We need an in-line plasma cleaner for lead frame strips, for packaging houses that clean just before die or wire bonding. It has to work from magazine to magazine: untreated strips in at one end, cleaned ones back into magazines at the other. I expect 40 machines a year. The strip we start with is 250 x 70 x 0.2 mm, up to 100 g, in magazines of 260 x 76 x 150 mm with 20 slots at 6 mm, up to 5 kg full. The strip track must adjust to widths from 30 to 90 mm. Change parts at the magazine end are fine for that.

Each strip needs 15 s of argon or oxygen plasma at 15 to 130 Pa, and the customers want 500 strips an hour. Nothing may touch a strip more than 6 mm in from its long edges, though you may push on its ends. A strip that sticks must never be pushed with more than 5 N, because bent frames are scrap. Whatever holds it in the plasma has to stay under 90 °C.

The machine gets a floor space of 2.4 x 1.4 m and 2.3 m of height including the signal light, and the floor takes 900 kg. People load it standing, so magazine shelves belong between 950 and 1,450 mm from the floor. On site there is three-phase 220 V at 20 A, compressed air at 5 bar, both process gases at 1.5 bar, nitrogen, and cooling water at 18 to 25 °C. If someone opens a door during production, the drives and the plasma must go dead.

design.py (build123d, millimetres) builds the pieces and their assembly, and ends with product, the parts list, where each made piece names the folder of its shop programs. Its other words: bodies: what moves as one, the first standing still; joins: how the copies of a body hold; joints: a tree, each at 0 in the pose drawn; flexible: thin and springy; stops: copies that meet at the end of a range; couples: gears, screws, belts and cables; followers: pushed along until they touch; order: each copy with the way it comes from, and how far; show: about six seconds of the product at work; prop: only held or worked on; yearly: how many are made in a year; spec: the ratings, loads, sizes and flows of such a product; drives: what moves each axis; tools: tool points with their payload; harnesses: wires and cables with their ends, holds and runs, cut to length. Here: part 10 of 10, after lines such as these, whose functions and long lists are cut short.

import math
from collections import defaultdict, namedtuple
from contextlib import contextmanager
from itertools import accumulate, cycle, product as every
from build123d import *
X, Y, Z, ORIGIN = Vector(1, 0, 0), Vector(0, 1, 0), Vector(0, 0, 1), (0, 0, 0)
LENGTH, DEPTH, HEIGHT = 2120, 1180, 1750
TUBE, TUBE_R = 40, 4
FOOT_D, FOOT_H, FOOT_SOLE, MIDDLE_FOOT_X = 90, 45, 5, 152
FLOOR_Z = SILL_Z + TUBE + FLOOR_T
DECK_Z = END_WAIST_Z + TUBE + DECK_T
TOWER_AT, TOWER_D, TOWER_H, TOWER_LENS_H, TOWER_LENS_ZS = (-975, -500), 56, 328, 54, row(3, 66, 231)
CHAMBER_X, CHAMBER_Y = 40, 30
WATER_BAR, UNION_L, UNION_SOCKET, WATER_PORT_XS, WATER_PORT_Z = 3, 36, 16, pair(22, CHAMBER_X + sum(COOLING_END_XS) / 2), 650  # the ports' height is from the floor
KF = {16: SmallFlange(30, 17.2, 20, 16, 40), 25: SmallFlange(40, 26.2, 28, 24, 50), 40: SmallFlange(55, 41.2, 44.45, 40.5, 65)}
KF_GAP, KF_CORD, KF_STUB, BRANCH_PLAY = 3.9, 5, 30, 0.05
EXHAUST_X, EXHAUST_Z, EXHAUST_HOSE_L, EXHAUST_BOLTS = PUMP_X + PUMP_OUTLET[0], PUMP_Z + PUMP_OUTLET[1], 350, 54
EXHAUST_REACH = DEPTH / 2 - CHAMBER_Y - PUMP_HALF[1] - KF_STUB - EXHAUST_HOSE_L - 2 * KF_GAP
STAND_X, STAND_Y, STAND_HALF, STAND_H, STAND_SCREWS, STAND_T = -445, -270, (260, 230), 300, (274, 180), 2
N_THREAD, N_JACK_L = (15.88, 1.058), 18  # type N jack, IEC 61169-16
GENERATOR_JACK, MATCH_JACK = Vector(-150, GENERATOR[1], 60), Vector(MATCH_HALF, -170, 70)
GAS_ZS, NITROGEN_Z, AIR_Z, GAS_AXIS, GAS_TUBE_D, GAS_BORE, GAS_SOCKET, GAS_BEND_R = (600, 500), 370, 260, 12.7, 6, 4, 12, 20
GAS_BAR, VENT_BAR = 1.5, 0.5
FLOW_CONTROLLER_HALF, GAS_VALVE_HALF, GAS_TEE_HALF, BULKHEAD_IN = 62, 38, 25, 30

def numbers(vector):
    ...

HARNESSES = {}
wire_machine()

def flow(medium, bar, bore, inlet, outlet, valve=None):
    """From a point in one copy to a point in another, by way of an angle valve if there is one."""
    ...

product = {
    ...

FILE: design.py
    # Mains 3 x 220 V 20 A: gland, 4x4 cable, isolator, filter, terminals, and from there
    #   C16, contactor 3, 4x2.5: dry pump, 6 A
    #   C16, contactors 1 and 2, then C10, 3x1.5: RF generator, 8 A; and C10, 1.5 mm2: five servo drives
    #   C10, 1.5 mm2: supply 24 V 20 A
    # Servo drives: transfer and two traverses 1.6 A by 4x0.5, two lifts 2.8 A with their brakes by 6x0.5, encoders by 6x0.14
    # The supply's earth goes unswitched to the earth terminal on the mains panel, and by 4 mm2 to the earth bar
    # 24 V, by terminals fused 4 A and 0.75 mm2: logic and brakes of all five servo drives, safety relay, computer, monitor, PLC and its modules
    # 24 V, by terminals fused 2 A: interlock board, analogue module with the flow controllers
    # Safety relay, by 4x0.14: emergency stop, door catches, key switch, enabling button and reset button; by 2x0.25: the chamber's thermostat
    #   Stop, doors and thermostat cut contactors 1 and 2, the servos' torque (STO), the dump valve, and SAFE_24V for stepper drive (1.7 A by 4x0.34) and valve coils
    #   The stop also drops the pump's contactor 3
    # Interlock board, by 2x0.25: vacuum switch, lid switch, air pressure switch and safety relay; it enables RF and feeds the coils of the gas valves
    # PLC: 26 coils of the valve bank by two 18x0.14, tower by 5x0.25, two fans by 2x0.25, sensors, reed switches and buttons by 0.14 mm2, three sensor boxes by 14x0.25
    # Analogue module, by 6x0.14 screened: gauge, generator, two flow controllers
    # Air 5 bar: regulator, dump valve, valve bank, hose 4x2.5 to twelve cylinders and four process valves. Gas and nitrogen: PFA 6x4 to lid and vent valve
    # Cooling water 2 l/min, 18 to 25 C: hose 8x5 from the exhaust panel to the tube under the chamber, and back
    "harnesses": [harness.entry for harness in HARNESSES.values()],
    "spec": {
        "size": [LENGTH - TUBE + FOOT_D, None, HEIGHT + TOWER_H],
        "grams": 810_000,  # an estimate, with the pump; the machine holds no oil
        "volts": 220,
        "watts": 5000,
        "mbar": 0.1,
        "hot": {"Electrode-1": 80, "Exhaust port-1": 60},
        "range_c": [15, 80],
        "meets": ["Ar plasma", "O2 plasma", "H2"],
        "vacuum": ["Chamber base-1", "Chamber lid-1", "Port flange-1", "Port tube-1", "Manifold tube-1"],
        "wetted": ["Chamber base-1", "Chamber lid-1", "Shower plate-1", "Electrode-1", "Dark space shield-1", "Insulator-1", "Heat bridge-1", "Chamber rail-1", "Port screen-1", "Viewport glass-1", "Lid seal-1"],
        "flows": [
            *(flow(gas, GAS_BAR, GAS_BORE, (f"Gas inlet-{k}", ORIGIN), ("Gas tee-1", (GAS_TEE_HALF / 2, 0, 0))) for k, gas in enumerate(("argon", "oxygen"), 1)),
            flow("nitrogen", VENT_BAR, GAS_BORE, ("Vent valve-1", (KF[16].leg, 0, KF[16].leg)), ("Manifold tube-1", ORIGIN), "Vent valve"),
            flow("water", WATER_BAR, 5, ("Water union-1", ORIGIN), ("Water union-2", ORIGIN)),
            flow("air", 1, KF[25].bore, ("Manifold tube-1", ORIGIN), ("Pump hose-1", (0, 0, KF_STUB / 2)), "Isolation valve"),
        ],
        "mates": [
            ["Large weld flange-1", "KF40 flange"],
            ["Large weld flange-3", "KF40 flange"],
            ["Small weld flange-1", "KF16 flange"],
            ["Exhaust port-1", "KF25 flange", [EXHAUST_X, DEPTH / 2 - EXHAUST_REACH, EXHAUST_Z], [0, -1, 0]],
            ["RF generator-1", "N jack", numbers(GENERATOR_JACK + (STAND_X, STAND_Y + N_JACK_L, FLOOR_Z + STAND_H)), [0, 1, 0]],
            ["Matching network-1", "N jack", numbers(MATCH_JACK + (CHAMBER_X + N_JACK_L, CHAMBER_Y, DECK_Z)), [1, 0, 0]],
        ],
    },
}
